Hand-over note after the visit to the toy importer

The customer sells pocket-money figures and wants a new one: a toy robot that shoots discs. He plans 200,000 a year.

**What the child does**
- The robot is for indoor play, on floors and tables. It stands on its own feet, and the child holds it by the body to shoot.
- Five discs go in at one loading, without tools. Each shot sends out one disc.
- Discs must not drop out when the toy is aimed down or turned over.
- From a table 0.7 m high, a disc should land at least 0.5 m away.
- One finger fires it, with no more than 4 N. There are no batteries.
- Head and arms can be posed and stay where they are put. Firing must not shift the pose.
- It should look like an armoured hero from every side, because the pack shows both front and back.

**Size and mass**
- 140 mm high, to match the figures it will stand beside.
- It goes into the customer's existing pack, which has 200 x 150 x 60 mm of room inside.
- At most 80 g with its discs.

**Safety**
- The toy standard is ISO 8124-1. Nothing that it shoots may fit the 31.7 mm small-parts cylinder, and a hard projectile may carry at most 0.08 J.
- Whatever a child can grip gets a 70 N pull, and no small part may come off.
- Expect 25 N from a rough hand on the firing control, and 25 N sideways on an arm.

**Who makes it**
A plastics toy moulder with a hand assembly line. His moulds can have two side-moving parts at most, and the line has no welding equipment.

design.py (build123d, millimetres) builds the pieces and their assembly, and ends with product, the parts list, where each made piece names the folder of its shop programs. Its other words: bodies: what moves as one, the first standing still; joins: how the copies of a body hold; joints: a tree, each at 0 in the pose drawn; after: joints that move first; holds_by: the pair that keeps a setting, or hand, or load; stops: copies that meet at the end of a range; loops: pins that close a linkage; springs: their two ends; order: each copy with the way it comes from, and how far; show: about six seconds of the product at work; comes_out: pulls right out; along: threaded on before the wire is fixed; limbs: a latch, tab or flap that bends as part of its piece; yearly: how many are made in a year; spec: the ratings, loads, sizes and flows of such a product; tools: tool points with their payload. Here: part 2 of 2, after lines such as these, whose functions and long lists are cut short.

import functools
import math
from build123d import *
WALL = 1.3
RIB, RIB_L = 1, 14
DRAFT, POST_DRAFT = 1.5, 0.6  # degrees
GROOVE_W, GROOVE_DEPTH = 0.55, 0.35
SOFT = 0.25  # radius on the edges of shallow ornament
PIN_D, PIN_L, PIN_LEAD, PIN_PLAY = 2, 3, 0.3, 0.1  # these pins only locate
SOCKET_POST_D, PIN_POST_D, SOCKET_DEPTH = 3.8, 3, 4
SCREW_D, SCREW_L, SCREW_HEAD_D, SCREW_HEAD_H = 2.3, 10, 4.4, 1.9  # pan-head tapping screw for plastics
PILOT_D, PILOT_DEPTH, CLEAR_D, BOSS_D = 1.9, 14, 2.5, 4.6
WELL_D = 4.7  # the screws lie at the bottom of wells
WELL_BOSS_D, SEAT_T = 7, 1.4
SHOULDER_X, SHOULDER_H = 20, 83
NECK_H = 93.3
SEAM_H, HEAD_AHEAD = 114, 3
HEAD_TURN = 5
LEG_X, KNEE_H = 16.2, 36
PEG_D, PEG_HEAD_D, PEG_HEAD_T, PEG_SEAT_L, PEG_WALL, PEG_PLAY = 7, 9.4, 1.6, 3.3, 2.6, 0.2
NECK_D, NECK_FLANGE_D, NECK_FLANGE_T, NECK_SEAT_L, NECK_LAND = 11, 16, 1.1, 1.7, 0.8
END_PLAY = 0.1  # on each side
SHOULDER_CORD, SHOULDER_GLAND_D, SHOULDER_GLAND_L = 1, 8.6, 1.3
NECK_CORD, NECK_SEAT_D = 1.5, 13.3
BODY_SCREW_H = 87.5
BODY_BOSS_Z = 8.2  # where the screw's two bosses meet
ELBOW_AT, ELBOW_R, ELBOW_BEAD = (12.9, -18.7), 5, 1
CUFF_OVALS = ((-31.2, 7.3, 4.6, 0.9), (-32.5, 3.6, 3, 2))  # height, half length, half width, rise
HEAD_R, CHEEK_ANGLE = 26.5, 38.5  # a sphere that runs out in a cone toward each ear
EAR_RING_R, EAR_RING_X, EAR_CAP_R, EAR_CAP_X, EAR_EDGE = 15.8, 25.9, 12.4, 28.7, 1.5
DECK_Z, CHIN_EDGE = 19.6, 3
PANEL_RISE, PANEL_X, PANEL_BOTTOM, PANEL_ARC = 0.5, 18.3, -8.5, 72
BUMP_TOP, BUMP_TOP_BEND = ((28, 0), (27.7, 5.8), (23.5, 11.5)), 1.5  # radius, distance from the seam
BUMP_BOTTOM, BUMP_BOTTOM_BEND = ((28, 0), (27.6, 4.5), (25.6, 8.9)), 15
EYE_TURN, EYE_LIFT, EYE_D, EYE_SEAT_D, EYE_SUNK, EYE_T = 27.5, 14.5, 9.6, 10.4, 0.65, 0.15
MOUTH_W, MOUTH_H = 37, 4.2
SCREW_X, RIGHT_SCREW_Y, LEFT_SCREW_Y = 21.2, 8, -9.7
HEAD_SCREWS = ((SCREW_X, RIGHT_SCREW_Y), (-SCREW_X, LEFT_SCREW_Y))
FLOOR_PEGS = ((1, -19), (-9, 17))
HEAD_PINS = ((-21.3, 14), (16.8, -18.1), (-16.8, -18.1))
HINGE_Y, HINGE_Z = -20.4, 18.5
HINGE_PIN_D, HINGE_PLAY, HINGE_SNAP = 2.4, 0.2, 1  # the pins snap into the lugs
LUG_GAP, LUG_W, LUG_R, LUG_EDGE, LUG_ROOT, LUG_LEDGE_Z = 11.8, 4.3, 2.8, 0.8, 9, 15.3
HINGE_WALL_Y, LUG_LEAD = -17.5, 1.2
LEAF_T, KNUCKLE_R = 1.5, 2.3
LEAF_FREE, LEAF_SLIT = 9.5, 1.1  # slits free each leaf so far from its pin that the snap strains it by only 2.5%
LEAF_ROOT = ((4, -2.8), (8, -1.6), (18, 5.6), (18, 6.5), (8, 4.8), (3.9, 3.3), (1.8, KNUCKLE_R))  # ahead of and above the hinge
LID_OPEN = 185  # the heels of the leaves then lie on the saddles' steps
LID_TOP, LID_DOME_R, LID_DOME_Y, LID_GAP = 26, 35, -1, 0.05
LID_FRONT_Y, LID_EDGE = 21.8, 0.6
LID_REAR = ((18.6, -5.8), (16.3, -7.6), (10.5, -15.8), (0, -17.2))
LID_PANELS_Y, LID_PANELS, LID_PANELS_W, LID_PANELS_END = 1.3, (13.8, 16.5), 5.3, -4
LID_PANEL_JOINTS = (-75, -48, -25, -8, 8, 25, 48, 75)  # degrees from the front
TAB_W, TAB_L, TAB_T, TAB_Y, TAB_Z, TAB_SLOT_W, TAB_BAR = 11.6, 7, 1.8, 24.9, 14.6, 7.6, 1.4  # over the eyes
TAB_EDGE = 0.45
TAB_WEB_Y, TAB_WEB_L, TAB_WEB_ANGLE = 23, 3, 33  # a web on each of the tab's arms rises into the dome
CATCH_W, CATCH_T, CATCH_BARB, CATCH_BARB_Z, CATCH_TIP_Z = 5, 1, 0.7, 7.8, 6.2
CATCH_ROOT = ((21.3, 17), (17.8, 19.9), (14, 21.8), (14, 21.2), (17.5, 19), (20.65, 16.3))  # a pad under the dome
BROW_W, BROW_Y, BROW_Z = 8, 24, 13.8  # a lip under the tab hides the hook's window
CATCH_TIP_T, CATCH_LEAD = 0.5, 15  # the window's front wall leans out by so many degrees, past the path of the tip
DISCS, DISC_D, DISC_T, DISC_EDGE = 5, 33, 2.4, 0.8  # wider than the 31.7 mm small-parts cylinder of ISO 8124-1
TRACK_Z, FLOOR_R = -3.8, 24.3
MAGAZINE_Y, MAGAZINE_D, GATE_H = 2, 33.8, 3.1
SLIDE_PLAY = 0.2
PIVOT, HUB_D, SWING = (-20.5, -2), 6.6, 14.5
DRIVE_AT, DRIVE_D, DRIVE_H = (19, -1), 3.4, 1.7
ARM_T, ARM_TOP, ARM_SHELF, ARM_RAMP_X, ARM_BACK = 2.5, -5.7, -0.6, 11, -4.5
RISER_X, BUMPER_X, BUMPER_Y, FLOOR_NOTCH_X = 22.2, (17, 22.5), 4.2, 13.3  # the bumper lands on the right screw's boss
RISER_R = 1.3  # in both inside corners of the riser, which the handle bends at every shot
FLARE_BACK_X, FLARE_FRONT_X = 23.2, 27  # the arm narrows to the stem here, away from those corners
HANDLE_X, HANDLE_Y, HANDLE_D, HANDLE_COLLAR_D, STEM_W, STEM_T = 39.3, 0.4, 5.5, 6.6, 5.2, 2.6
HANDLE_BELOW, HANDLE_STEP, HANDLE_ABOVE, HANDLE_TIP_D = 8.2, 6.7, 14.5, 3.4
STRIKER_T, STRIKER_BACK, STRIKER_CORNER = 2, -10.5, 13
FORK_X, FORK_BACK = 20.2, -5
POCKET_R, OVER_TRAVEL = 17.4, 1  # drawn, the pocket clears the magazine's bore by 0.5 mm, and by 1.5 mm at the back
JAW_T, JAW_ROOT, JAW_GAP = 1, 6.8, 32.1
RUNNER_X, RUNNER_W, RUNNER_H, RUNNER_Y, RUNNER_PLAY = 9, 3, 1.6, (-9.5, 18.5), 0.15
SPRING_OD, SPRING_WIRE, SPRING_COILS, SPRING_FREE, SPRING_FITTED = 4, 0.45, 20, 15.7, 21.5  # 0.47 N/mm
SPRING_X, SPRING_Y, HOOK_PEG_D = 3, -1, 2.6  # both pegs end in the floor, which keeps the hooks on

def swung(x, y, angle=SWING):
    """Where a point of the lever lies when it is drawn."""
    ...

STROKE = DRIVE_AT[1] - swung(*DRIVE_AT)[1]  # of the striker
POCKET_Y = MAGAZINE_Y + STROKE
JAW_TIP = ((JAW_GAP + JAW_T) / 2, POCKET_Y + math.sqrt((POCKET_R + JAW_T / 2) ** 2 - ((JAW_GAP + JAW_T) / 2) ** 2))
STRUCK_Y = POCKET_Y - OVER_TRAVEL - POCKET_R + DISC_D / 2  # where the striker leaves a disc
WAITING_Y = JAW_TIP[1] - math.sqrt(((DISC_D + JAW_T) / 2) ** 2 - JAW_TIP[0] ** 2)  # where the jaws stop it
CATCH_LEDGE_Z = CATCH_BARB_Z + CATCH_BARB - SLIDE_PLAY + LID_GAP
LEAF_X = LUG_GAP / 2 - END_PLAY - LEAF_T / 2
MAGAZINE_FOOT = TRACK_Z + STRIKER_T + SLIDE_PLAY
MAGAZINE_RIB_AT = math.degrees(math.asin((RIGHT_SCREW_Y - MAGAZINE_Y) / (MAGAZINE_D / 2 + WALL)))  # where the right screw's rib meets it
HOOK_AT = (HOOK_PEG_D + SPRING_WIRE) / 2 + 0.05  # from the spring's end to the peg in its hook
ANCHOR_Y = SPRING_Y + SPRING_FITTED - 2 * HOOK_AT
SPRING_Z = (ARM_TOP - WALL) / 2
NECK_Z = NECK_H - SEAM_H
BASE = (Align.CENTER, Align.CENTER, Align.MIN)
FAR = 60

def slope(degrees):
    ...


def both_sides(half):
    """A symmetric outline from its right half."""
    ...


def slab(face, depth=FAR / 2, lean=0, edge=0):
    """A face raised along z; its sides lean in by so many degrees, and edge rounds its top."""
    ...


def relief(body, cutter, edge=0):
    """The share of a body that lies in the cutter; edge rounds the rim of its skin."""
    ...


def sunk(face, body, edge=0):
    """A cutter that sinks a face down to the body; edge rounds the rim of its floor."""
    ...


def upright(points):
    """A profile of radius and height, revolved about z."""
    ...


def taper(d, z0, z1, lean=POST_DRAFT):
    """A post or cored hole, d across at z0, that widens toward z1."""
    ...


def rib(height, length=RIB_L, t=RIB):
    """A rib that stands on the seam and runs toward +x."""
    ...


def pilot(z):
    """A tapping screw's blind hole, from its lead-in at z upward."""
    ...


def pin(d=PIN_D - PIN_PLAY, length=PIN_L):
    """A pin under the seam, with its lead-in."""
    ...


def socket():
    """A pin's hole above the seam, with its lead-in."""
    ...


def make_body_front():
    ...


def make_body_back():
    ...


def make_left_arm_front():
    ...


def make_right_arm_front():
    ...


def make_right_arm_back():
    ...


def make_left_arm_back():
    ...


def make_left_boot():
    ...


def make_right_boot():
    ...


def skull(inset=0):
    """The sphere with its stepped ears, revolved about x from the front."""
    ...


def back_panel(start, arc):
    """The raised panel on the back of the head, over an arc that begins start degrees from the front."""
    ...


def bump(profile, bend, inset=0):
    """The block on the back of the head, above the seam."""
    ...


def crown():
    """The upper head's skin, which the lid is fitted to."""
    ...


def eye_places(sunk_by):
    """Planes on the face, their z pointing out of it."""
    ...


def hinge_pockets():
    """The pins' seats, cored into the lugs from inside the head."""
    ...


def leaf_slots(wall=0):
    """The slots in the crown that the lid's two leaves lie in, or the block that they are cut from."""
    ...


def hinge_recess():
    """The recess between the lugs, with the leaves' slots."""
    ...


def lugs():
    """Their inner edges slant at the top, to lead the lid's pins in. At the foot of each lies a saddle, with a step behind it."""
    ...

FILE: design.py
def catch_window():
    """The hook's way into the brow. Its front wall follows the hook's swing, and its lower edge is the ledge."""
    ledge, floor = LID_FRONT_Y + SLIDE_PLAY, CATCH_TIP_Z - 0.5
    mouth = ledge + (DECK_Z - CATCH_LEDGE_Z) * slope(CATCH_LEAD)
    with BuildPart() as part:
        with BuildSketch(Plane.YZ):
            Polygon((MAGAZINE_Y, floor), (ledge, floor), (ledge, CATCH_LEDGE_Z), (mouth, DECK_Z), (MAGAZINE_Y, DECK_Z), align=None)
        extrude(amount=CATCH_W, both=True)
        with BuildSketch(Plane.XY.offset(floor)):
            Rectangle(CATCH_W + 3 * SLIDE_PLAY, FAR)
        extrude(amount=DECK_Z, taper=-DRAFT, mode=Mode.INTERSECT)
    return part.part


def make_head_top():
    with BuildPart() as works:
        # The magazine's foot holds the striker down; in front it is raised to a gate that passes one disc.
        with Locations(Location((0, MAGAZINE_Y), MAGAZINE_RIB_AT)):
            add(taper(MAGAZINE_D + 2 * WALL, MAGAZINE_FOOT, DECK_Z))
        with Locations((0, MAGAZINE_Y, TRACK_Z + GATE_H)):
            Box(FAR, FAR, GATE_H, align=(Align.CENTER, Align.MIN, Align.MAX), mode=Mode.SUBTRACT)
        with Locations(*(Location((x, y), 180 if x > 0 else 0) for x, y in HEAD_SCREWS)):
            add(taper(BOSS_D, TRACK_Z, DECK_Z))
            add(rib(DECK_Z))
    with BuildPart() as room:
        add(skull(WALL))
        add(bump(BUMP_TOP, BUMP_TOP_BEND, WALL + PANEL_RISE))
        split(bisect_by=Plane.XY.offset(DECK_Z - WALL), keep=Keep.BOTTOM)
        with Locations(*eye_places(EYE_SUNK + WALL - 0.2)):
            Cylinder(EYE_SEAT_D, WALL, align=BASE, mode=Mode.SUBTRACT)
        with BuildSketch(Plane.XY.offset(LUG_LEDGE_Z - WALL)):
            with Locations((0, HINGE_WALL_Y + WALL - 0.3)):
                Rectangle(LUG_GAP + 2 * LUG_W, FAR / 4, align=(Align.CENTER, Align.MAX))
        extrude(amount=DECK_Z, taper=-DRAFT, mode=Mode.SUBTRACT)
        add(leaf_slots(WALL), mode=Mode.SUBTRACT)
        with BuildSketch(Plane.XY.offset(CATCH_LEDGE_Z)):
            with Locations((0, HEAD_R)):
                Rectangle(CATCH_W + 3 * SLIDE_PLAY + 2 * WALL, HEAD_R)
        extrude(amount=DECK_Z, taper=-DRAFT, mode=Mode.SUBTRACT)
        with Locations(*HEAD_PINS):
            add(taper(PIN_POST_D, 0, HEAD_R), mode=Mode.SUBTRACT)
        add(works.part, mode=Mode.SUBTRACT)
    with BuildPart() as part:
        add(crown())
        add(bump(BUMP_TOP, BUMP_TOP_BEND))
        add(hinge_recess(), mode=Mode.SUBTRACT)
        add(lugs())
        with BuildSketch(Plane.XY.offset(BROW_Z)):
            with Locations((0, BROW_Y)):
                RectangleRounded(BROW_W, TAB_L / 2, WALL, align=(Align.CENTER, Align.MAX))
        extrude(amount=CATCH_LEDGE_Z + 1 - BROW_Z, taper=-DRAFT)
        with Locations(*eye_places(EYE_SUNK)):
            Cone(EYE_SEAT_D / 2 - 0.3, EYE_SEAT_D / 2 + 1.7, 1, align=BASE, mode=Mode.SUBTRACT)
        add(room.part, mode=Mode.SUBTRACT)
        add(works.part.split(Plane.XY, Keep.BOTTOM))
        add([hinge_pockets(), catch_window()], mode=Mode.SUBTRACT)
        with Locations((0, MAGAZINE_Y)):
            add(taper(MAGAZINE_D, MAGAZINE_FOOT - 1, HEAD_R), mode=Mode.SUBTRACT)
        with Locations(*HEAD_SCREWS):
            add(pilot(TRACK_Z), mode=Mode.SUBTRACT)
        with Locations(*HEAD_PINS):
            add(pin())
    return part.part


def rim_notches(reach=FAR / 2):
    """The mouth, and the slot in the right ear, whose rear end stops the drawn lever."""
    front, inner = HANDLE_Y + STEM_W / 2 + 0.5, EAR_RING_X - 2 * WALL
    rear = [swung(x, HANDLE_Y - STEM_W / 2) for x in (inner, inner + reach)]
    with BuildPart() as part:
        with BuildSketch(Plane.XZ.offset(-HEAD_R / 2)):
            Trapezoid(MOUTH_W, MOUTH_H, 90 + 2 * DRAFT, align=(Align.CENTER, Align.MAX))
        extrude(amount=-reach)
        with BuildSketch(Plane.XY.offset(-MOUTH_H)):
            Polygon(*rear, (rear[1][0], front), (rear[0][0], front), align=None)
        extrude(amount=MOUTH_H, taper=-2 * DRAFT)
    return part.part


def under_chin(inset=0):
    """What lies below the head's shallow cone of a bottom."""
    land, z = NECK_SEAT_D / 2 + NECK_LAND, NECK_Z + inset
    return Pos(0, -HEAD_AHEAD) * upright([(0, z), (land, z), (land + FAR / 2, z + FAR / 2 * slope(DRAFT)), (land + FAR / 2, -FAR), (0, -FAR)])


def make_head_bottom():
    floor = TRACK_Z - WALL
    with BuildPart() as room:
        add(skull(WALL).mirror(Plane.XY))
        add(bump(BUMP_BOTTOM, BUMP_BOTTOM_BEND, WALL + PANEL_RISE).mirror(Plane.XY))
        add(under_chin(WALL), mode=Mode.SUBTRACT)
        # The wells' bosses run out into the corners of the ears.
        with BuildSketch(Plane.XY.offset(floor)):
            with Locations(*(Location((x, y), 45 if x > 0 else 225) for x, y in HEAD_SCREWS)):
                with Locations((WELL_BOSS_D / 2, 0)):
                    SlotOverall(2 * WELL_BOSS_D, WELL_BOSS_D)
            # A flat on the right boss takes the lever's blow.
            with Locations((SCREW_X, BUMPER_Y)):
                Rectangle(BOSS_D, WELL_BOSS_D / 2, align=(Align.CENTER, Align.MIN))
        extrude(amount=-HEAD_R, taper=-POST_DRAFT, mode=Mode.SUBTRACT)
        with Locations(PIVOT, *FLOOR_PEGS):
            add(taper(SOCKET_POST_D, floor, -HEAD_R), mode=Mode.SUBTRACT)
        # The lever's hub stands on a rib beside its post.
        with BuildSketch(Plane.XY.offset(TRACK_Z + ARM_TOP - ARM_T)):
            with Locations((PIVOT[0], PIVOT[1] + HUB_D / 2)):
                Rectangle(RIB, HUB_D + 2, align=(Align.CENTER, Align.MAX))
        extrude(amount=-HEAD_R, taper=-POST_DRAFT, mode=Mode.SUBTRACT)
        with Locations((SPRING_X, ANCHOR_Y)):
            add(taper(SOCKET_POST_D, TRACK_Z + ARM_TOP, -HEAD_R), mode=Mode.SUBTRACT)
            add(taper(HOOK_PEG_D, TRACK_Z - SLIDE_PLAY, TRACK_Z + ARM_TOP), mode=Mode.SUBTRACT)
        with Locations(*HEAD_PINS):
            add(taper(SOCKET_POST_D, 0, -HEAD_R), mode=Mode.SUBTRACT)
    with BuildPart() as panel:
        add(back_panel(180, PANEL_ARC))
        rim = math.sqrt((HEAD_R + PANEL_RISE) ** 2 - PANEL_BOTTOM ** 2)
        add(upright([(0, 1), (rim + 5, 1), (rim + 5, PANEL_BOTTOM + 3), (rim - 5, PANEL_BOTTOM - 3), (0, PANEL_BOTTOM - 3)]), mode=Mode.INTERSECT)
    with BuildPart() as part:
        add(skull().mirror(Plane.XY))
        add(under_chin(), mode=Mode.SUBTRACT)
        fillet([e for e in part.edges() if all(abs(v.Z - NECK_Z - 0.4) < 0.3 for v in e.vertices())
                and (e @ 0.5).length > HEAD_R - 0.1], CHIN_EDGE)
        add(panel.part)
        add(bump(BUMP_BOTTOM, BUMP_BOTTOM_BEND).mirror(Plane.XY))
        r, flange = NECK_D / 2, NECK_Z - NECK_SEAT_L - 2 * END_PLAY
        end = flange - NECK_FLANGE_T
        with Locations((0, -HEAD_AHEAD)):
            add(upright([(0, NECK_Z + 0.5), (r, NECK_Z + 0.5), (r, flange), (NECK_FLANGE_D / 2, flange - 0.15), (NECK_FLANGE_D / 2 - 0.1, end), (0, end)]))
            add(taper(NECK_D - 2 * WALL, end + NECK_FLANGE_T, NECK_Z + 2 * WALL, DRAFT), mode=Mode.SUBTRACT)
        add(room.part, mode=Mode.SUBTRACT)
        add(rim_notches(), mode=Mode.SUBTRACT)
        with Locations(*HEAD_SCREWS):
            add(taper(WELL_D, floor - SEAT_T, -HEAD_R), mode=Mode.SUBTRACT)
            Cylinder(CLEAR_D / 2, HEAD_R, mode=Mode.SUBTRACT)
        with Locations(*((x, y, floor) for x, y in (PIVOT, *FLOOR_PEGS))):
            add(pin(PIN_D, WALL - 0.2).mirror(Plane.XY))
        with Locations(*HEAD_PINS):
            add(socket().mirror(Plane.XY), mode=Mode.SUBTRACT)
    return part.part


def lid_block(inset=0):
    with BuildPart() as part:
        with BuildSketch(Plane.XY.offset(LUG_ROOT)) as plan:
            with BuildLine():
                Polyline(*both_sides(LID_REAR))
                ThreePointArc(LID_REAR[0], (0, LID_FRONT_Y), (-LID_REAR[0][0], LID_REAR[0][1]))
            make_face()
            if inset:
                offset(amount=-inset, kind=Kind.INTERSECTION)
            else:
                fillet(plan.vertices(), 1.5)
        extrude(amount=LID_TOP, dir=(0, 0, 1))
        draft(part.faces().sort_by(Axis.Z)[1:-1], Plane.XY.offset(TAB_Z), DRAFT)
        add(lid_dome(inset), mode=Mode.INTERSECT)
        if not inset:
            fillet(part.faces().filter_by(GeomType.SPHERE).edges(), LID_EDGE)
    return part.part


def lid_dome(inset=0):
    return Solid.make_sphere(LID_DOME_R - inset, Plane((0, LID_DOME_Y, LID_TOP - LID_DOME_R), x_dir=(0, 0, -1), z_dir=(0, 1, 0)))


def between_flanks(width, z):
    """What lies between two drafted flanks that are width apart at the height z, and close in downward."""
    with BuildPart() as part:
        with BuildSketch(Plane.XZ):
            Polygon(*both_sides([(width / 2 + up * slope(POST_DRAFT), z + up) for up in (-FAR / 4, FAR / 4)]), align=None)
        extrude(amount=FAR / 2, both=True)
    return part.part


def lid_leaves():
    """Two springy leaves, each with a pin that snaps into a lug. They run on under the dome as ribs."""
    with BuildPart() as part:
        with BuildSketch(Plane.YZ.offset(LEAF_X)):
            with BuildLine():
                top, bottom = (0, KNUCKLE_R), (0, -KNUCKLE_R)
                Polyline(bottom, *LEAF_ROOT, top)
                ThreePointArc(top, (-KNUCKLE_R, 0), bottom)
            make_face()
        extrude(amount=LEAF_T, both=True)
        add(Pos(LEAF_X, 0) * between_flanks(LEAF_T, 0), mode=Mode.INTERSECT)
        with BuildSketch(Plane.YZ.offset(LEAF_X)):
            Circle(HINGE_PIN_D / 2)
        extrude(amount=LUG_GAP / 2 + HINGE_SNAP - LEAF_X)
        fillet(part.faces().sort_by(Axis.X)[-1].edges(), END_PLAY)
        mirror(about=Plane.YZ)
    return Pos(0, HINGE_Y, HINGE_Z) * part.part


def leaf_windows():
    """What frees the leaves from the lid's skirt and dome."""
    with BuildPart() as part:
        with BuildSketch(Plane.XY.offset(HINGE_Z)):
            with Locations((LEAF_X, HINGE_Y), (-LEAF_X, HINGE_Y)):
                RectangleRounded(LEAF_T + 2 * LEAF_SLIT, LEAF_FREE, LEAF_SLIT / 3, align=(Align.CENTER, Align.MIN))
        extrude(amount=LID_TOP - HINGE_Z)
    return part.part


def lid_hook():
    """The catch. Its barb lies under the tab's slot, and has a ramp each way."""
    face, back = LID_FRONT_Y, LID_FRONT_Y - CATCH_T + END_PLAY / 2
    with BuildPart() as part:
        with BuildSketch(Plane.YZ):
            Polygon(*CATCH_ROOT, (back, CATCH_TIP_Z), (back + CATCH_TIP_T, CATCH_TIP_Z), (face + CATCH_BARB, CATCH_BARB_Z),
                    (face, CATCH_BARB_Z + CATCH_BARB), (face - END_PLAY, TAB_Z + TAB_T), align=None)
        extrude(amount=CATCH_W, both=True)
        add(between_flanks(CATCH_W, TAB_Z), mode=Mode.INTERSECT)
    return part.part


def tab_webs():
    """Two webs tie the tab's arms to the dome, so that they don't hang on the skirt's thin foot."""
    back, foot, top = TAB_WEB_Y - TAB_WEB_L, TAB_Z + TAB_EDGE, TAB_Z + TAB_T
    with BuildPart() as part:
        with BuildSketch(Plane.YZ.offset(TAB_SLOT_W / 2)):
            Polygon((back, foot), (TAB_WEB_Y, foot), (TAB_WEB_Y, top), (back, top + TAB_WEB_L * slope(TAB_WEB_ANGLE)), align=None)
        extrude(amount=(TAB_W - TAB_SLOT_W) / 2)
        fillet(part.faces().sort_by(Axis.Z)[-1].edges().filter_by(Plane.YZ), TAB_EDGE)
        mirror(about=Plane.YZ)
    return part.part


def make_lid():
    with BuildSketch() as ring:
        with Locations((0, LID_PANELS_Y)):
            Ellipse(*LID_PANELS)
            Ellipse(*(r - LID_PANELS_W for r in LID_PANELS), mode=Mode.SUBTRACT)
        split(bisect_by=Plane.XZ.offset(-LID_PANELS_END), keep=Keep.BOTTOM)
    with BuildSketch() as panels:
        with Locations((0, LID_PANELS_Y)):
            Ellipse(*(r - GROOVE_W for r in LID_PANELS))
            Ellipse(*(r - LID_PANELS_W + GROOVE_W for r in LID_PANELS), mode=Mode.SUBTRACT)
            for angle in LID_PANEL_JOINTS:
                with Locations(Rot(0, 0, angle)):
                    Rectangle(GROOVE_W, FAR, align=(Align.CENTER, Align.MIN), mode=Mode.SUBTRACT)
        split(bisect_by=Plane.XZ.offset(-LID_PANELS_END - GROOVE_W), keep=Keep.BOTTOM)
    with BuildPart() as tab:
        with BuildSketch(Plane.XY.offset(TAB_Z)):
            with Locations((0, TAB_Y)):
                RectangleRounded(TAB_W, TAB_L, TAB_T, align=(Align.CENTER, Align.MAX))
            with Locations((0, TAB_Y - TAB_BAR)):
                RectangleRounded(TAB_SLOT_W, TAB_L - 3, 0.5, align=(Align.CENTER, Align.MAX), mode=Mode.SUBTRACT)
        extrude(amount=TAB_T)
        fillet(tab.edges().filter_by(Plane.XY), TAB_EDGE)
    with BuildPart() as part:
        add(lid_block())
        add(sunk(ring.sketch, lid_dome(GROOVE_DEPTH)), mode=Mode.SUBTRACT)
        add(relief(lid_dome(), Pos(0, 0, TAB_Z) * slab(panels.sketch), SOFT))
        add([tab.part, tab_webs()])
        add(lid_block(WALL), mode=Mode.SUBTRACT)
        add(Pos(0, 0, LID_GAP) * crown(), mode=Mode.SUBTRACT)
        add(leaf_windows(), mode=Mode.SUBTRACT)
        add([lid_leaves(), lid_hook()])
    return part.part


def make_eye():
    with BuildPart() as part:
        Cylinder(EYE_D / 2, EYE_T, align=BASE)
    return part.part


# ================================================================ launcher; z = 0 is the track that the discs slide on
def runner_channel(wall=0):
    """The channel in which the striker's runner slides, or the trough round it. Its round front end takes the striker's blow."""
    back, front = RUNNER_Y[0] - STROKE - SLIDE_PLAY - wall, RUNNER_Y[1] + wall
    with BuildPart() as part:
        with BuildSketch():
            with Locations((RUNNER_X, (back + front) / 2)):
                SlotOverall(front - back, RUNNER_W + 2 * (RUNNER_PLAY + wall), rotation=90)
        extrude(amount=-RUNNER_H - SLIDE_PLAY - wall)
    return part.part


def make_floor():
    with BuildPart() as part:
        with BuildSketch():
            Circle(FLOOR_R)
            with Locations(*HEAD_PINS):
                Circle(SOCKET_POST_D / 2 + 0.4, mode=Mode.SUBTRACT)
            # The lever rises through this notch.
            with Locations((FLOOR_NOTCH_X, BUMPER_Y + 2 * SLIDE_PLAY)):
                RectangleRounded(FAR, FAR, WALL, align=(Align.MIN, Align.MAX), mode=Mode.SUBTRACT)
            with Locations(*HEAD_SCREWS):
                Circle(BOSS_D / 2 + 0.2)
                Circle(CLEAR_D / 2, mode=Mode.SUBTRACT)
            with Locations(PIVOT, *FLOOR_PEGS):
                Circle((PIN_D + SLIDE_PLAY) / 2, mode=Mode.SUBTRACT)
            with Locations((SPRING_X, ANCHOR_Y)):
                Circle((HOOK_PEG_D + SLIDE_PLAY) / 2, mode=Mode.SUBTRACT)
            SlotArc(Edge.make_three_point_arc(*(swung(SPRING_X, SPRING_Y, angle) for angle in (0, SWING / 2, SWING))), HOOK_PEG_D + 4 * SLIDE_PLAY, mode=Mode.SUBTRACT)
        extrude(amount=-WALL)
        add(runner_channel(WALL))
        add(runner_channel(), mode=Mode.SUBTRACT)
    return part.part


def handle():
    r, tip = HANDLE_D / 2, (HANDLE_TIP_D / 2, HANDLE_ABOVE - 1.4)
    with BuildPart() as part:
        with BuildSketch(Plane.XZ):
            with BuildLine():
                Polyline(tip, (r - 0.2, HANDLE_STEP + 0.1), (r - 0.05, HANDLE_STEP), (r + 0.05, 0), (r - 0.05, -HANDLE_BELOW), (0, -HANDLE_BELOW), (0, HANDLE_ABOVE))
                TangentArc((0, HANDLE_ABOVE), tip, tangent=(1, 0))
            make_face()
        revolve(axis=Axis.Z)
    return part.part


def lever_side():
    """The lever's underside and top as seen from behind: low under the spring, up a ramp to the drive pin, and up again to the stem."""
    crest, mitre = ARM_RAMP_X + ARM_SHELF - ARM_TOP, ARM_T * slope(22.5)
    under = [(-FAR, ARM_TOP - ARM_T), (ARM_RAMP_X + mitre, ARM_TOP - ARM_T), (crest + mitre, ARM_SHELF - ARM_T),
             (RISER_X, ARM_SHELF - ARM_T), (RISER_X + ARM_T - ARM_SHELF, 0), (FAR, 0)]
    top = [(-FAR, ARM_TOP), (ARM_RAMP_X, ARM_TOP), (crest, ARM_SHELF), (RISER_X, ARM_SHELF), (RISER_X + END_PLAY, STEM_T), (FAR, STEM_T)]
    return under, top


def make_lever():
    """Hub, arm, stem and handle. The tall hub takes the twist of a finger high on the handle, so nothing wedges."""
    under, top = lever_side()
    back, front = HANDLE_Y - STEM_W / 2, HANDLE_Y + STEM_W / 2
    plan = [(PIVOT[0], PIVOT[1] - HUB_D / 2 + 0.3), (ARM_RAMP_X, ARM_BACK), (FLARE_BACK_X, back), (HANDLE_X, back), (HANDLE_X, front),
            (FLARE_FRONT_X, front), (BUMPER_X[1], BUMPER_Y), (BUMPER_X[0], BUMPER_Y), (PIVOT[0], PIVOT[1] + HUB_D / 2 - 0.3)]
    with BuildPart() as part:
        with BuildSketch(Plane.XY.offset(ARM_TOP - ARM_T)):
            Polygon(*plan, align=None)
        extrude(amount=FAR / 4)
        draft(part.faces().sort_by(Axis.Z)[1:-1], Plane.XY.offset(-ARM_T), POST_DRAFT)
        with BuildSketch(Plane.XZ) as side:
            Polygon(*under, *reversed(top), align=None)
            fillet([side.vertices().sort_by_distance(corner)[0] for corner in ((RISER_X, ARM_SHELF), under[-2])], RISER_R)
        extrude(amount=FAR / 4, both=True, mode=Mode.INTERSECT)
        with Locations(PIVOT):
            add(taper(HUB_D, -WALL - SLIDE_PLAY, ARM_TOP - ARM_T))
            add(taper(SOCKET_POST_D + SLIDE_PLAY, -WALL, ARM_TOP - ARM_T - 1), mode=Mode.SUBTRACT)
        with Locations((SPRING_X, SPRING_Y)):
            add(taper(HOOK_PEG_D, -2 * SLIDE_PLAY, ARM_TOP))
        with Locations((*DRIVE_AT, ARM_SHELF)):
            Cylinder(DRIVE_D / 2, DRIVE_H - ARM_SHELF, align=BASE)
        chamfer(part.faces().sort_by_distance((*DRIVE_AT, DRIVE_H))[0].edges(), PIN_LEAD)
        with Locations((HANDLE_X, HANDLE_Y)):
            Cylinder(HANDLE_COLLAR_D / 2, STEM_T, align=BASE)
            add(handle())
            add(taper(HANDLE_D - 2 * WALL - 0.5, HANDLE_STEP + 2, -HANDLE_BELOW, 1), mode=Mode.SUBTRACT)
    return part.part


def make_striker():
    """A plate with a pocket for one disc, two springy jaws, a fork for the lever's pin and a runner. At rest it carries the stack."""
    half, root = POCKET_R + JAW_T, POCKET_Y - JAW_ROOT
    with BuildPart() as part:
        with BuildSketch() as plan:
            with Locations((0, STRIKER_BACK)):
                Rectangle(2 * half, root - STRIKER_BACK, align=(Align.CENTER, Align.MIN))
            fillet(plan.vertices().group_by(Axis.Y)[0], STRIKER_CORNER)
            with Locations((FORK_X, FORK_BACK)):
                RectangleRounded(FORK_X / 2, root - FORK_BACK, 0.8, align=(Align.MAX, Align.MIN))
            with Locations((0, POCKET_Y - OVER_TRAVEL / 2)):
                SlotCenterToCenter(OVER_TRAVEL, 2 * half, rotation=90)
                SlotCenterToCenter(OVER_TRAVEL, 2 * POCKET_R, rotation=90, mode=Mode.SUBTRACT)
            Polygon(*both_sides([(0, POCKET_Y), (2 * JAW_TIP[0], 2 * JAW_TIP[1] - POCKET_Y), (0, FAR)]), align=None, mode=Mode.SUBTRACT)
            with Locations(JAW_TIP, (-JAW_TIP[0], JAW_TIP[1])):
                Circle(JAW_T / 2)
            with Locations((swung(*DRIVE_AT)[0] + DRIVE_D - SLIDE_PLAY, DRIVE_AT[1])):
                SlotCenterToCenter(2 * DRIVE_D, DRIVE_D + SLIDE_PLAY, mode=Mode.SUBTRACT)
        extrude(amount=STRIKER_T)
        # Ahead of the plate the runner lies below the track, clear of the disc.
        with BuildSketch(Plane.XY.offset(-SLIDE_PLAY)) as runner:
            with Locations((RUNNER_X, sum(RUNNER_Y) / 2)):
                SlotOverall(RUNNER_Y[1] - RUNNER_Y[0], RUNNER_W, rotation=90)
        extrude(amount=SLIDE_PLAY - RUNNER_H)
        with BuildSketch():
            add(runner.sketch_local)
            add(plan.sketch, mode=Mode.INTERSECT)
        extrude(amount=-SLIDE_PLAY)
    return part.part


def make_spring():
    with BuildPart() as part:
        Cylinder(SPRING_OD / 2, SPRING_FITTED, align=BASE)
        Cylinder(SPRING_OD / 2 - SPRING_WIRE, SPRING_FITTED, align=BASE, mode=Mode.SUBTRACT)
        with Locations((0, 0, HOOK_AT), (0, 0, SPRING_FITTED - HOOK_AT)):
            Cylinder(HOOK_PEG_D / 2 + 0.08, SPRING_OD + 1, rotation=(90, 0, 0), mode=Mode.SUBTRACT)
    return part.part


def make_disc():
    with BuildPart() as part:
        Cylinder(DISC_D / 2, DISC_T, align=BASE)
        fillet(part.edges().filter_by(GeomType.CIRCLE), DISC_EDGE)
    return part.part


def make_shoulder_ring():
    with BuildPart() as part:
        Torus((PEG_D + SHOULDER_CORD) / 2, SHOULDER_CORD / 2)
    return part.part


def make_neck_ring():
    with BuildPart() as part:
        Torus((NECK_D + NECK_CORD) / 2, NECK_CORD / 2)
    return part.part


def make_screw():
    r = SCREW_D / 2
    with BuildPart() as part:
        add(upright([(0, -SCREW_L), (0.25, -SCREW_L), (r, 0.8 * SCREW_D - SCREW_L), (r, 0), (SCREW_HEAD_D / 2, 0), (SCREW_HEAD_D / 2, SCREW_HEAD_H), (0, SCREW_HEAD_H)]))
        fillet(part.edges().sort_by(Axis.Z)[-1], 0.8)
        with BuildSketch(Plane.XY.offset(SCREW_HEAD_H)):
            Rectangle(SCREW_D, 0.5)
            Rectangle(0.5, SCREW_D)
        extrude(amount=-1, mode=Mode.SUBTRACT)
    return part.part


# ================================================================ the robot
LIES_BACK, LIES_FRONT = Rot(90, 0, 0), Rot(0, 0, 180) * Rot(90, 0, 0)
HEAD = Rot(0, 0, HEAD_TURN) * Pos(0, HEAD_AHEAD, SEAM_H)
TRACK = HEAD * Pos(0, 0, TRACK_Z)
RIGHT_SHOULDER, LEFT_SHOULDER = Pos(SHOULDER_X, 0, SHOULDER_H), Pos(-SHOULDER_X, 0, SHOULDER_H)


def in_head(x, y, z):
    return list((HEAD * Pos(x, y, z)).position)


def head_way(x, y, z):
    return list((Rot(0, 0, HEAD_TURN) * Pos(x, y, z)).position)


if __name__ == "__main__":
    disc, eye, screw, ring = make_disc(), make_eye(), make_screw(), make_shoulder_ring()
    assembly = Compound(children=[
        LIES_FRONT * make_body_front(),  # Body front-1
        LIES_BACK * make_body_back(),  # Body back-1
        Pos(LEG_X, 0, 0) * LIES_FRONT * make_right_boot(),  # Right boot-1
        Pos(-LEG_X, 0, 0) * LIES_FRONT * make_left_boot(),  # Left boot-1
        RIGHT_SHOULDER * LIES_FRONT * make_right_arm_front(),  # Right arm front-1
        RIGHT_SHOULDER * LIES_BACK * make_right_arm_back(),  # Right arm back-1
        LEFT_SHOULDER * LIES_FRONT * make_left_arm_front(),  # Left arm front-1
        LEFT_SHOULDER * LIES_BACK * make_left_arm_back(),  # Left arm back-1
        *[Pos(way * (SHOULDER_X - SHOULDER_GLAND_L / 2), 0, SHOULDER_H) * Rot(0, 90, 0) * ring for way in (1, -1)],  # Shoulder ring
        Pos(0, 0, NECK_H - NECK_SEAT_L / 2) * make_neck_ring(),  # Neck ring-1
        HEAD * make_head_bottom(),  # Head bottom-1
        HEAD * make_head_top(),  # Head top-1
        HEAD * make_lid(),  # Lid-1
        *[HEAD * place * eye for place in eye_places(EYE_SUNK)],  # Eye sticker
        TRACK * make_floor(),  # Launcher floor-1
        TRACK * make_lever(),  # Firing lever-1
        TRACK * make_striker(),  # Striker-1
        TRACK * Pos(SPRING_X, SPRING_Y - HOOK_AT, SPRING_Z) * Rot(-90, 0, 0) * make_spring(),  # Firing spring-1
        TRACK * Pos(0, WAITING_Y, 0) * disc,  # Disc-1
        *[TRACK * Pos(0, MAGAZINE_Y, k * DISC_T) * disc for k in range(1, DISCS)],  # Disc
        *[TRACK * Pos(x, y, -WALL - SEAT_T) * Rot(180, 0, 0) * screw for x, y in HEAD_SCREWS],  # Screw
        LIES_BACK * Pos(0, BODY_SCREW_H, BODY_BOSS_Z + SEAT_T) * screw,  # Screw-3
    ])

LILAC = "#d8d6f4 plastic"
SHELLS = ("Body front", "Body back", "Right boot", "Left boot", "Right arm front", "Right arm back", "Left arm front", "Left arm back",
          "Head bottom", "Head top", "Lid", "Launcher floor")
UP, DOWN = [0, 0, 1], [0, 0, -1]
FIRST_FLIGHT, SECOND_FLIGHT = 80, 55
HOOK_BENT, JAW_BENT = 7, 2.5  # degrees
JAWS_OPEN, JAWS_SHUT = ({"right jaw": angle, "left jaw": angle} for angle in (JAW_BENT, 0))

product = {
    "name": "Disc-shooting toy robot",
    "yearly": 200000,

    "pieces": {
        **{name: {"folder": name.lower().replace(" ", "_"), "material": "ABS", "finish": LILAC} for name in SHELLS},
        "Firing lever": {"folder": "firing_lever", "material": "acetal (POM)", "finish": LILAC},
        "Striker": {"folder": "striker", "material": "acetal (POM)", "finish": LILAC},
        "Disc": {"folder": "disc", "material": "PP", "finish": LILAC},
        "Eye sticker": {"folder": "eye_sticker", "material": "PET", "finish": "#1e8fe0 plastic"},
        "Firing spring": {"folder": "firing_spring", "material": "spring steel", "finish": "zinc steel"},
        "Screw": {"bought": f"TAPPING {SCREW_D}x{SCREW_L}"},
        "Shoulder ring": {"bought": f"ORING {PEG_D}x{SHOULDER_CORD}", "material": "rubber NBR"},
        "Neck ring": {"bought": f"ORING {NECK_D}x{NECK_CORD}", "material": "rubber NBR"},
    },
    "bodies": {
        "body": ["Body front-1", "Body back-1", "Right boot-1", "Left boot-1", "Screw-3"],
        "right arm": ["Right arm front-1", "Right arm back-1", "Shoulder ring-1"],
        "left arm": ["Left arm front-1", "Left arm back-1", "Shoulder ring-2"],
        "head": ["Head bottom-1", "Head top-1", "Launcher floor-1", "Eye sticker-1", "Eye sticker-2", "Screw-1", "Screw-2", "Firing spring-1", "Neck ring-1"],
        "lid": ["Lid-1"],
        "lever": ["Firing lever-1"],
        "striker": ["Striker-1"],
        "first disc": ["Disc-1"],
        "second disc": ["Disc-2"],
        "stack": ["Disc-3", "Disc-4", "Disc-5"],
    },
    "joins": [
        # Each boot is lightly pressed over both half stubs, which takes up its play; the front barb is what keeps it on
        *[[f"{side} boot-1", "Body back-1", "press"] for side in ("Right", "Left")],
        *[[f"{side} boot-1", "Body front-1", "snap"] for side in ("Right", "Left")],
        ["Lid-1", "Head top-1", "snap"],
        ["Right arm back-1", "Right arm front-1", "glue"], ["Left arm back-1", "Left arm front-1", "glue"],  # solvent cement along the seam
        ["Eye sticker-1", "Head top-1", "glue"], ["Eye sticker-2", "Head top-1", "glue"],  # they are self-adhesive
        ["Disc-4", "Disc-3", "rests"], ["Disc-5", "Disc-4", "rests"],
    ],
    "joints": [
        {"name": "right shoulder", "type": "hinge", "on": "body", "moves": "right arm", "at": [SHOULDER_X, 0, SHOULDER_H], "axis": [1, 0, 0],
         "range": [-158, 144], "holds_by": ["Shoulder ring-1", "Body back-1"]},
        {"name": "left shoulder", "type": "hinge", "on": "body", "moves": "left arm", "at": [-SHOULDER_X, 0, SHOULDER_H], "axis": [1, 0, 0],
         "range": [-153, 145], "holds_by": ["Shoulder ring-2", "Body back-1"]},
        {"name": "neck", "type": "hinge", "on": "body", "moves": "head", "at": [0, 0, NECK_H], "axis": UP, "holds_by": ["Neck ring-1", "Body back-1"]},
        {"name": "lid", "type": "hinge", "on": "head", "moves": "lid", "at": in_head(0, HINGE_Y, HINGE_Z), "axis": head_way(1, 0, 0),
         "range": [0, LID_OPEN], "holds_by": ["Lid-1", "Head top-1"], "after": {"hook": HOOK_BENT}},
        {"name": "lever", "type": "hinge", "on": "head", "moves": "lever", "at": in_head(*PIVOT, TRACK_Z + ARM_TOP), "axis": DOWN, "range": [0, SWING]},
        {"name": "striker", "type": "slide", "on": "head", "moves": "striker", "at": in_head(RUNNER_X, 0, TRACK_Z), "axis": head_way(0, -1, 0),
         "range": [0, STROKE]},
        # The discs lie loose, push the jaws aside, fall by their weight and fly free in an arc
        {"name": "first shot", "type": "slide", "on": "striker", "moves": "first disc", "at": in_head(0, WAITING_Y, TRACK_Z), "axis": head_way(0, 1, 0),
         "range": [STRUCK_Y - WAITING_Y, FIRST_FLIGHT], "comes_out": True, "after": JAWS_OPEN},
        # Nothing grips the stack: it lies on the disc in the mouth, or else on the striker
        {"name": "feed", "type": "slide", "on": "head", "moves": "stack", "at": in_head(0, MAGAZINE_Y, 0), "axis": UP,
         "range": [-DISC_T, 40], "comes_out": True, "holds_by": ["Disc-2", "Disc-1"],
         "after": {**JAWS_OPEN, "first shot": FIRST_FLIGHT, "lever": SWING, "hook": HOOK_BENT, "lid": LID_OPEN}},
        {"name": "second shot", "type": "slide", "on": "stack", "moves": "second disc", "at": in_head(0, MAGAZINE_Y, 0), "axis": head_way(0, 1, 0),
         "range": [0, SECOND_FLIGHT], "comes_out": True, "after": {**JAWS_OPEN, "first shot": FIRST_FLIGHT, "lever": SWING, "feed": -DISC_T}},
    ],
    "loops": [{"between": ["striker", "lever"], "type": "slot", "at": in_head(*DRIVE_AT, TRACK_Z + STRIKER_T / 2), "axis": UP, "along": head_way(1, 0, 0)}],
    "limbs": [
        {"name": "hook", "of": "Lid-1", "at": in_head(0, LID_FRONT_Y - CATCH_T / 2, TAB_Z - END_PLAY), "axis": head_way(-1, 0, 0), "range": [0, HOOK_BENT],
         "box": [[-CATCH_W, LID_FRONT_Y - 2 * CATCH_T, CATCH_TIP_Z - 1], [CATCH_W, LID_FRONT_Y + 2 * CATCH_BARB, TAB_Z - END_PLAY]]},
        *[{"name": name, "of": "Striker-1", "at": in_head(way * (POCKET_R - JAW_T / 2), POCKET_Y - JAW_ROOT + END_PLAY, TRACK_Z + STRIKER_T / 2),
           "axis": [0, 0, -way], "range": [0, JAW_BENT],
           "box": [[way * POCKET_R - 3, POCKET_Y - JAW_ROOT + END_PLAY, -1], [way * POCKET_R + 3, JAW_TIP[1] + JAW_T, STRIKER_T + 1]]}
          for name, way in (("right jaw", 1), ("left jaw", -1))],
    ],
    "stops": [
        {"joint": "lid", "at": 0, "between": ["Lid-1", "Head top-1"]},
        {"joint": "lid", "at": LID_OPEN, "between": ["Lid-1", "Head top-1"]},
        {"joint": "feed", "at": -DISC_T, "between": ["Disc-2", "Launcher floor-1"]},
        {"joint": "lever", "at": 0, "between": ["Firing lever-1", "Head bottom-1"]},
        {"joint": "lever", "at": SWING, "between": ["Firing lever-1", "Head bottom-1"]},
        {"joint": "striker", "at": 0, "between": ["Striker-1", "Launcher floor-1"]},
        {"joint": "first shot", "at": STRUCK_Y - WAITING_Y, "between": ["Disc-1", "Striker-1"]},
    ],
    "springs": [{"copy": "Firing spring-1", "from": ["lever", in_head(SPRING_X, SPRING_Y - HOOK_AT, TRACK_Z + SPRING_Z)],
                 "to": ["head", in_head(SPRING_X, ANCHOR_Y + HOOK_AT, TRACK_Z + SPRING_Z)]}],
    "order": [
        {"group": "right arm", "steps": [{"put": ["Right arm front-1"]}, {"put": ["Right arm back-1"], "from": [0, -1, 0], "travel": 20},
                                         {"put": ["Shoulder ring-1"], "from": [-1, 0, 0], "travel": 10}]},
        {"group": "left arm", "steps": [{"put": ["Left arm front-1"]}, {"put": ["Left arm back-1"], "from": [0, -1, 0], "travel": 20},
                                        {"put": ["Shoulder ring-2"], "from": [1, 0, 0], "travel": 10}]},
        {"group": "head", "steps": [
            {"put": ["Head bottom-1"]},
            {"put": ["Neck ring-1"], "from": DOWN, "travel": 10},
            {"put": ["Firing lever-1"], "from": UP, "travel": 25},
            {"put": ["Firing spring-1"], "from": UP, "travel": 20},
            {"put": ["Launcher floor-1"], "from": UP, "travel": 20},
            {"put": ["Striker-1"], "from": UP, "travel": 20},
            {"put": ["Head top-1"], "from": UP, "travel": 25},
            {"put": ["Screw-1", "Screw-2"], "from": DOWN, "travel": 30},
            {"put": ["Eye sticker-1"], "from": head_way(0.45, 0.86, 0.25), "travel": 15},
            {"put": ["Eye sticker-2"], "from": head_way(-0.45, 0.86, 0.25), "travel": 15}]},
        {"put": ["Body front-1"]},
        {"put": ["@head"], "from": [0, -1, 0], "travel": 60},
        {"put": ["@right arm"], "from": [0, -1, 0], "travel": 40},
        {"put": ["@left arm"], "from": [0, -1, 0], "travel": 40},
        {"put": ["Body back-1"], "from": [0, -1, 0], "travel": 50},
        {"put": ["Screw-3"], "from": [0, -1, 0], "travel": 30},
        {"put": ["Right boot-1", "Left boot-1"], "from": DOWN, "travel": 20},
        {"put": ["Disc-1"], "from": head_way(0, 1, 0), "travel": 40},
        *[{"put": [f"Disc-{k}"], "from": UP, "travel": 35} for k in range(2, DISCS + 1)],
        {"put": ["Lid-1"], "from": UP, "travel": 20},
    ],
    "show": [
        {"move": {"hook": HOOK_BENT}, "seconds": 0.1},
        {"move": {"lid": LID_OPEN, "right shoulder": -40, "left shoulder": 40}, "seconds": 0.8},
        {"move": {"lid": 0, "neck": -60, "right shoulder": 50, "left shoulder": -60}, "seconds": 0.9},
        {"move": {"hook": 0, "neck": 45, "right shoulder": -30, "left shoulder": 90}, "seconds": 1},
        # The jaws take the waiting disc back, the pocket's rear wall drives it, and it bursts through the jaws.
        {"move": {"lever": SWING}, "seconds": 0.5},
        {"move": {"lever": 0, "first shot": STRUCK_Y - WAITING_Y}, "seconds": 0.1, "steady": True},
        {"move": {"first shot": 0, **JAWS_OPEN}, "seconds": 0.05, "steady": True},
        {"move": {"first shot": FIRST_FLIGHT}, "seconds": 0.4, "steady": True},
        {"move": {"lever": SWING, **JAWS_SHUT}, "seconds": 0.6},
        {"move": {"feed": -DISC_T}, "seconds": 0.15},
        {"move": {"lever": 0, "second shot": STRUCK_Y - MAGAZINE_Y}, "seconds": 0.1, "steady": True},
        {"move": {"second shot": WAITING_Y - MAGAZINE_Y, **JAWS_OPEN}, "seconds": 0.05, "steady": True},
        {"move": {"second shot": SECOND_FLIGHT}, "seconds": 0.3, "steady": True},
        {"move": {"right shoulder": 110, "left shoulder": 110, **JAWS_SHUT}, "seconds": 1},
    ],
    "tools": [{"on": "Launcher floor-1", "at": in_head(0, MAGAZINE_Y, TRACK_Z), "payload_kg": 0.009}],  # five discs
    "spec": {
        "size": [90, 60, 140],
        "grams": 68,
        "work": [{"drive": "lever", "by": "finger", "out": "striker", "travel": 9}],  # a disc drops after 8.4 mm
        "loads": [  # a hand on the lever and on an arm, and the pull of a toy's tension test
            {"joint": "lever", "newtons": 25},
            {"on": "Left arm front-1", "newtons": 25, "way": [-1, 0, 0], "at": [-SHOULDER_X - ELBOW_AT[0], 0, SHOULDER_H + CUFF_OVALS[0][0]]},
            {"on": "Right arm front-1", "newtons": 70, "way": DOWN},
            {"on": "Head bottom-1", "newtons": 70, "way": UP}],
    },
}
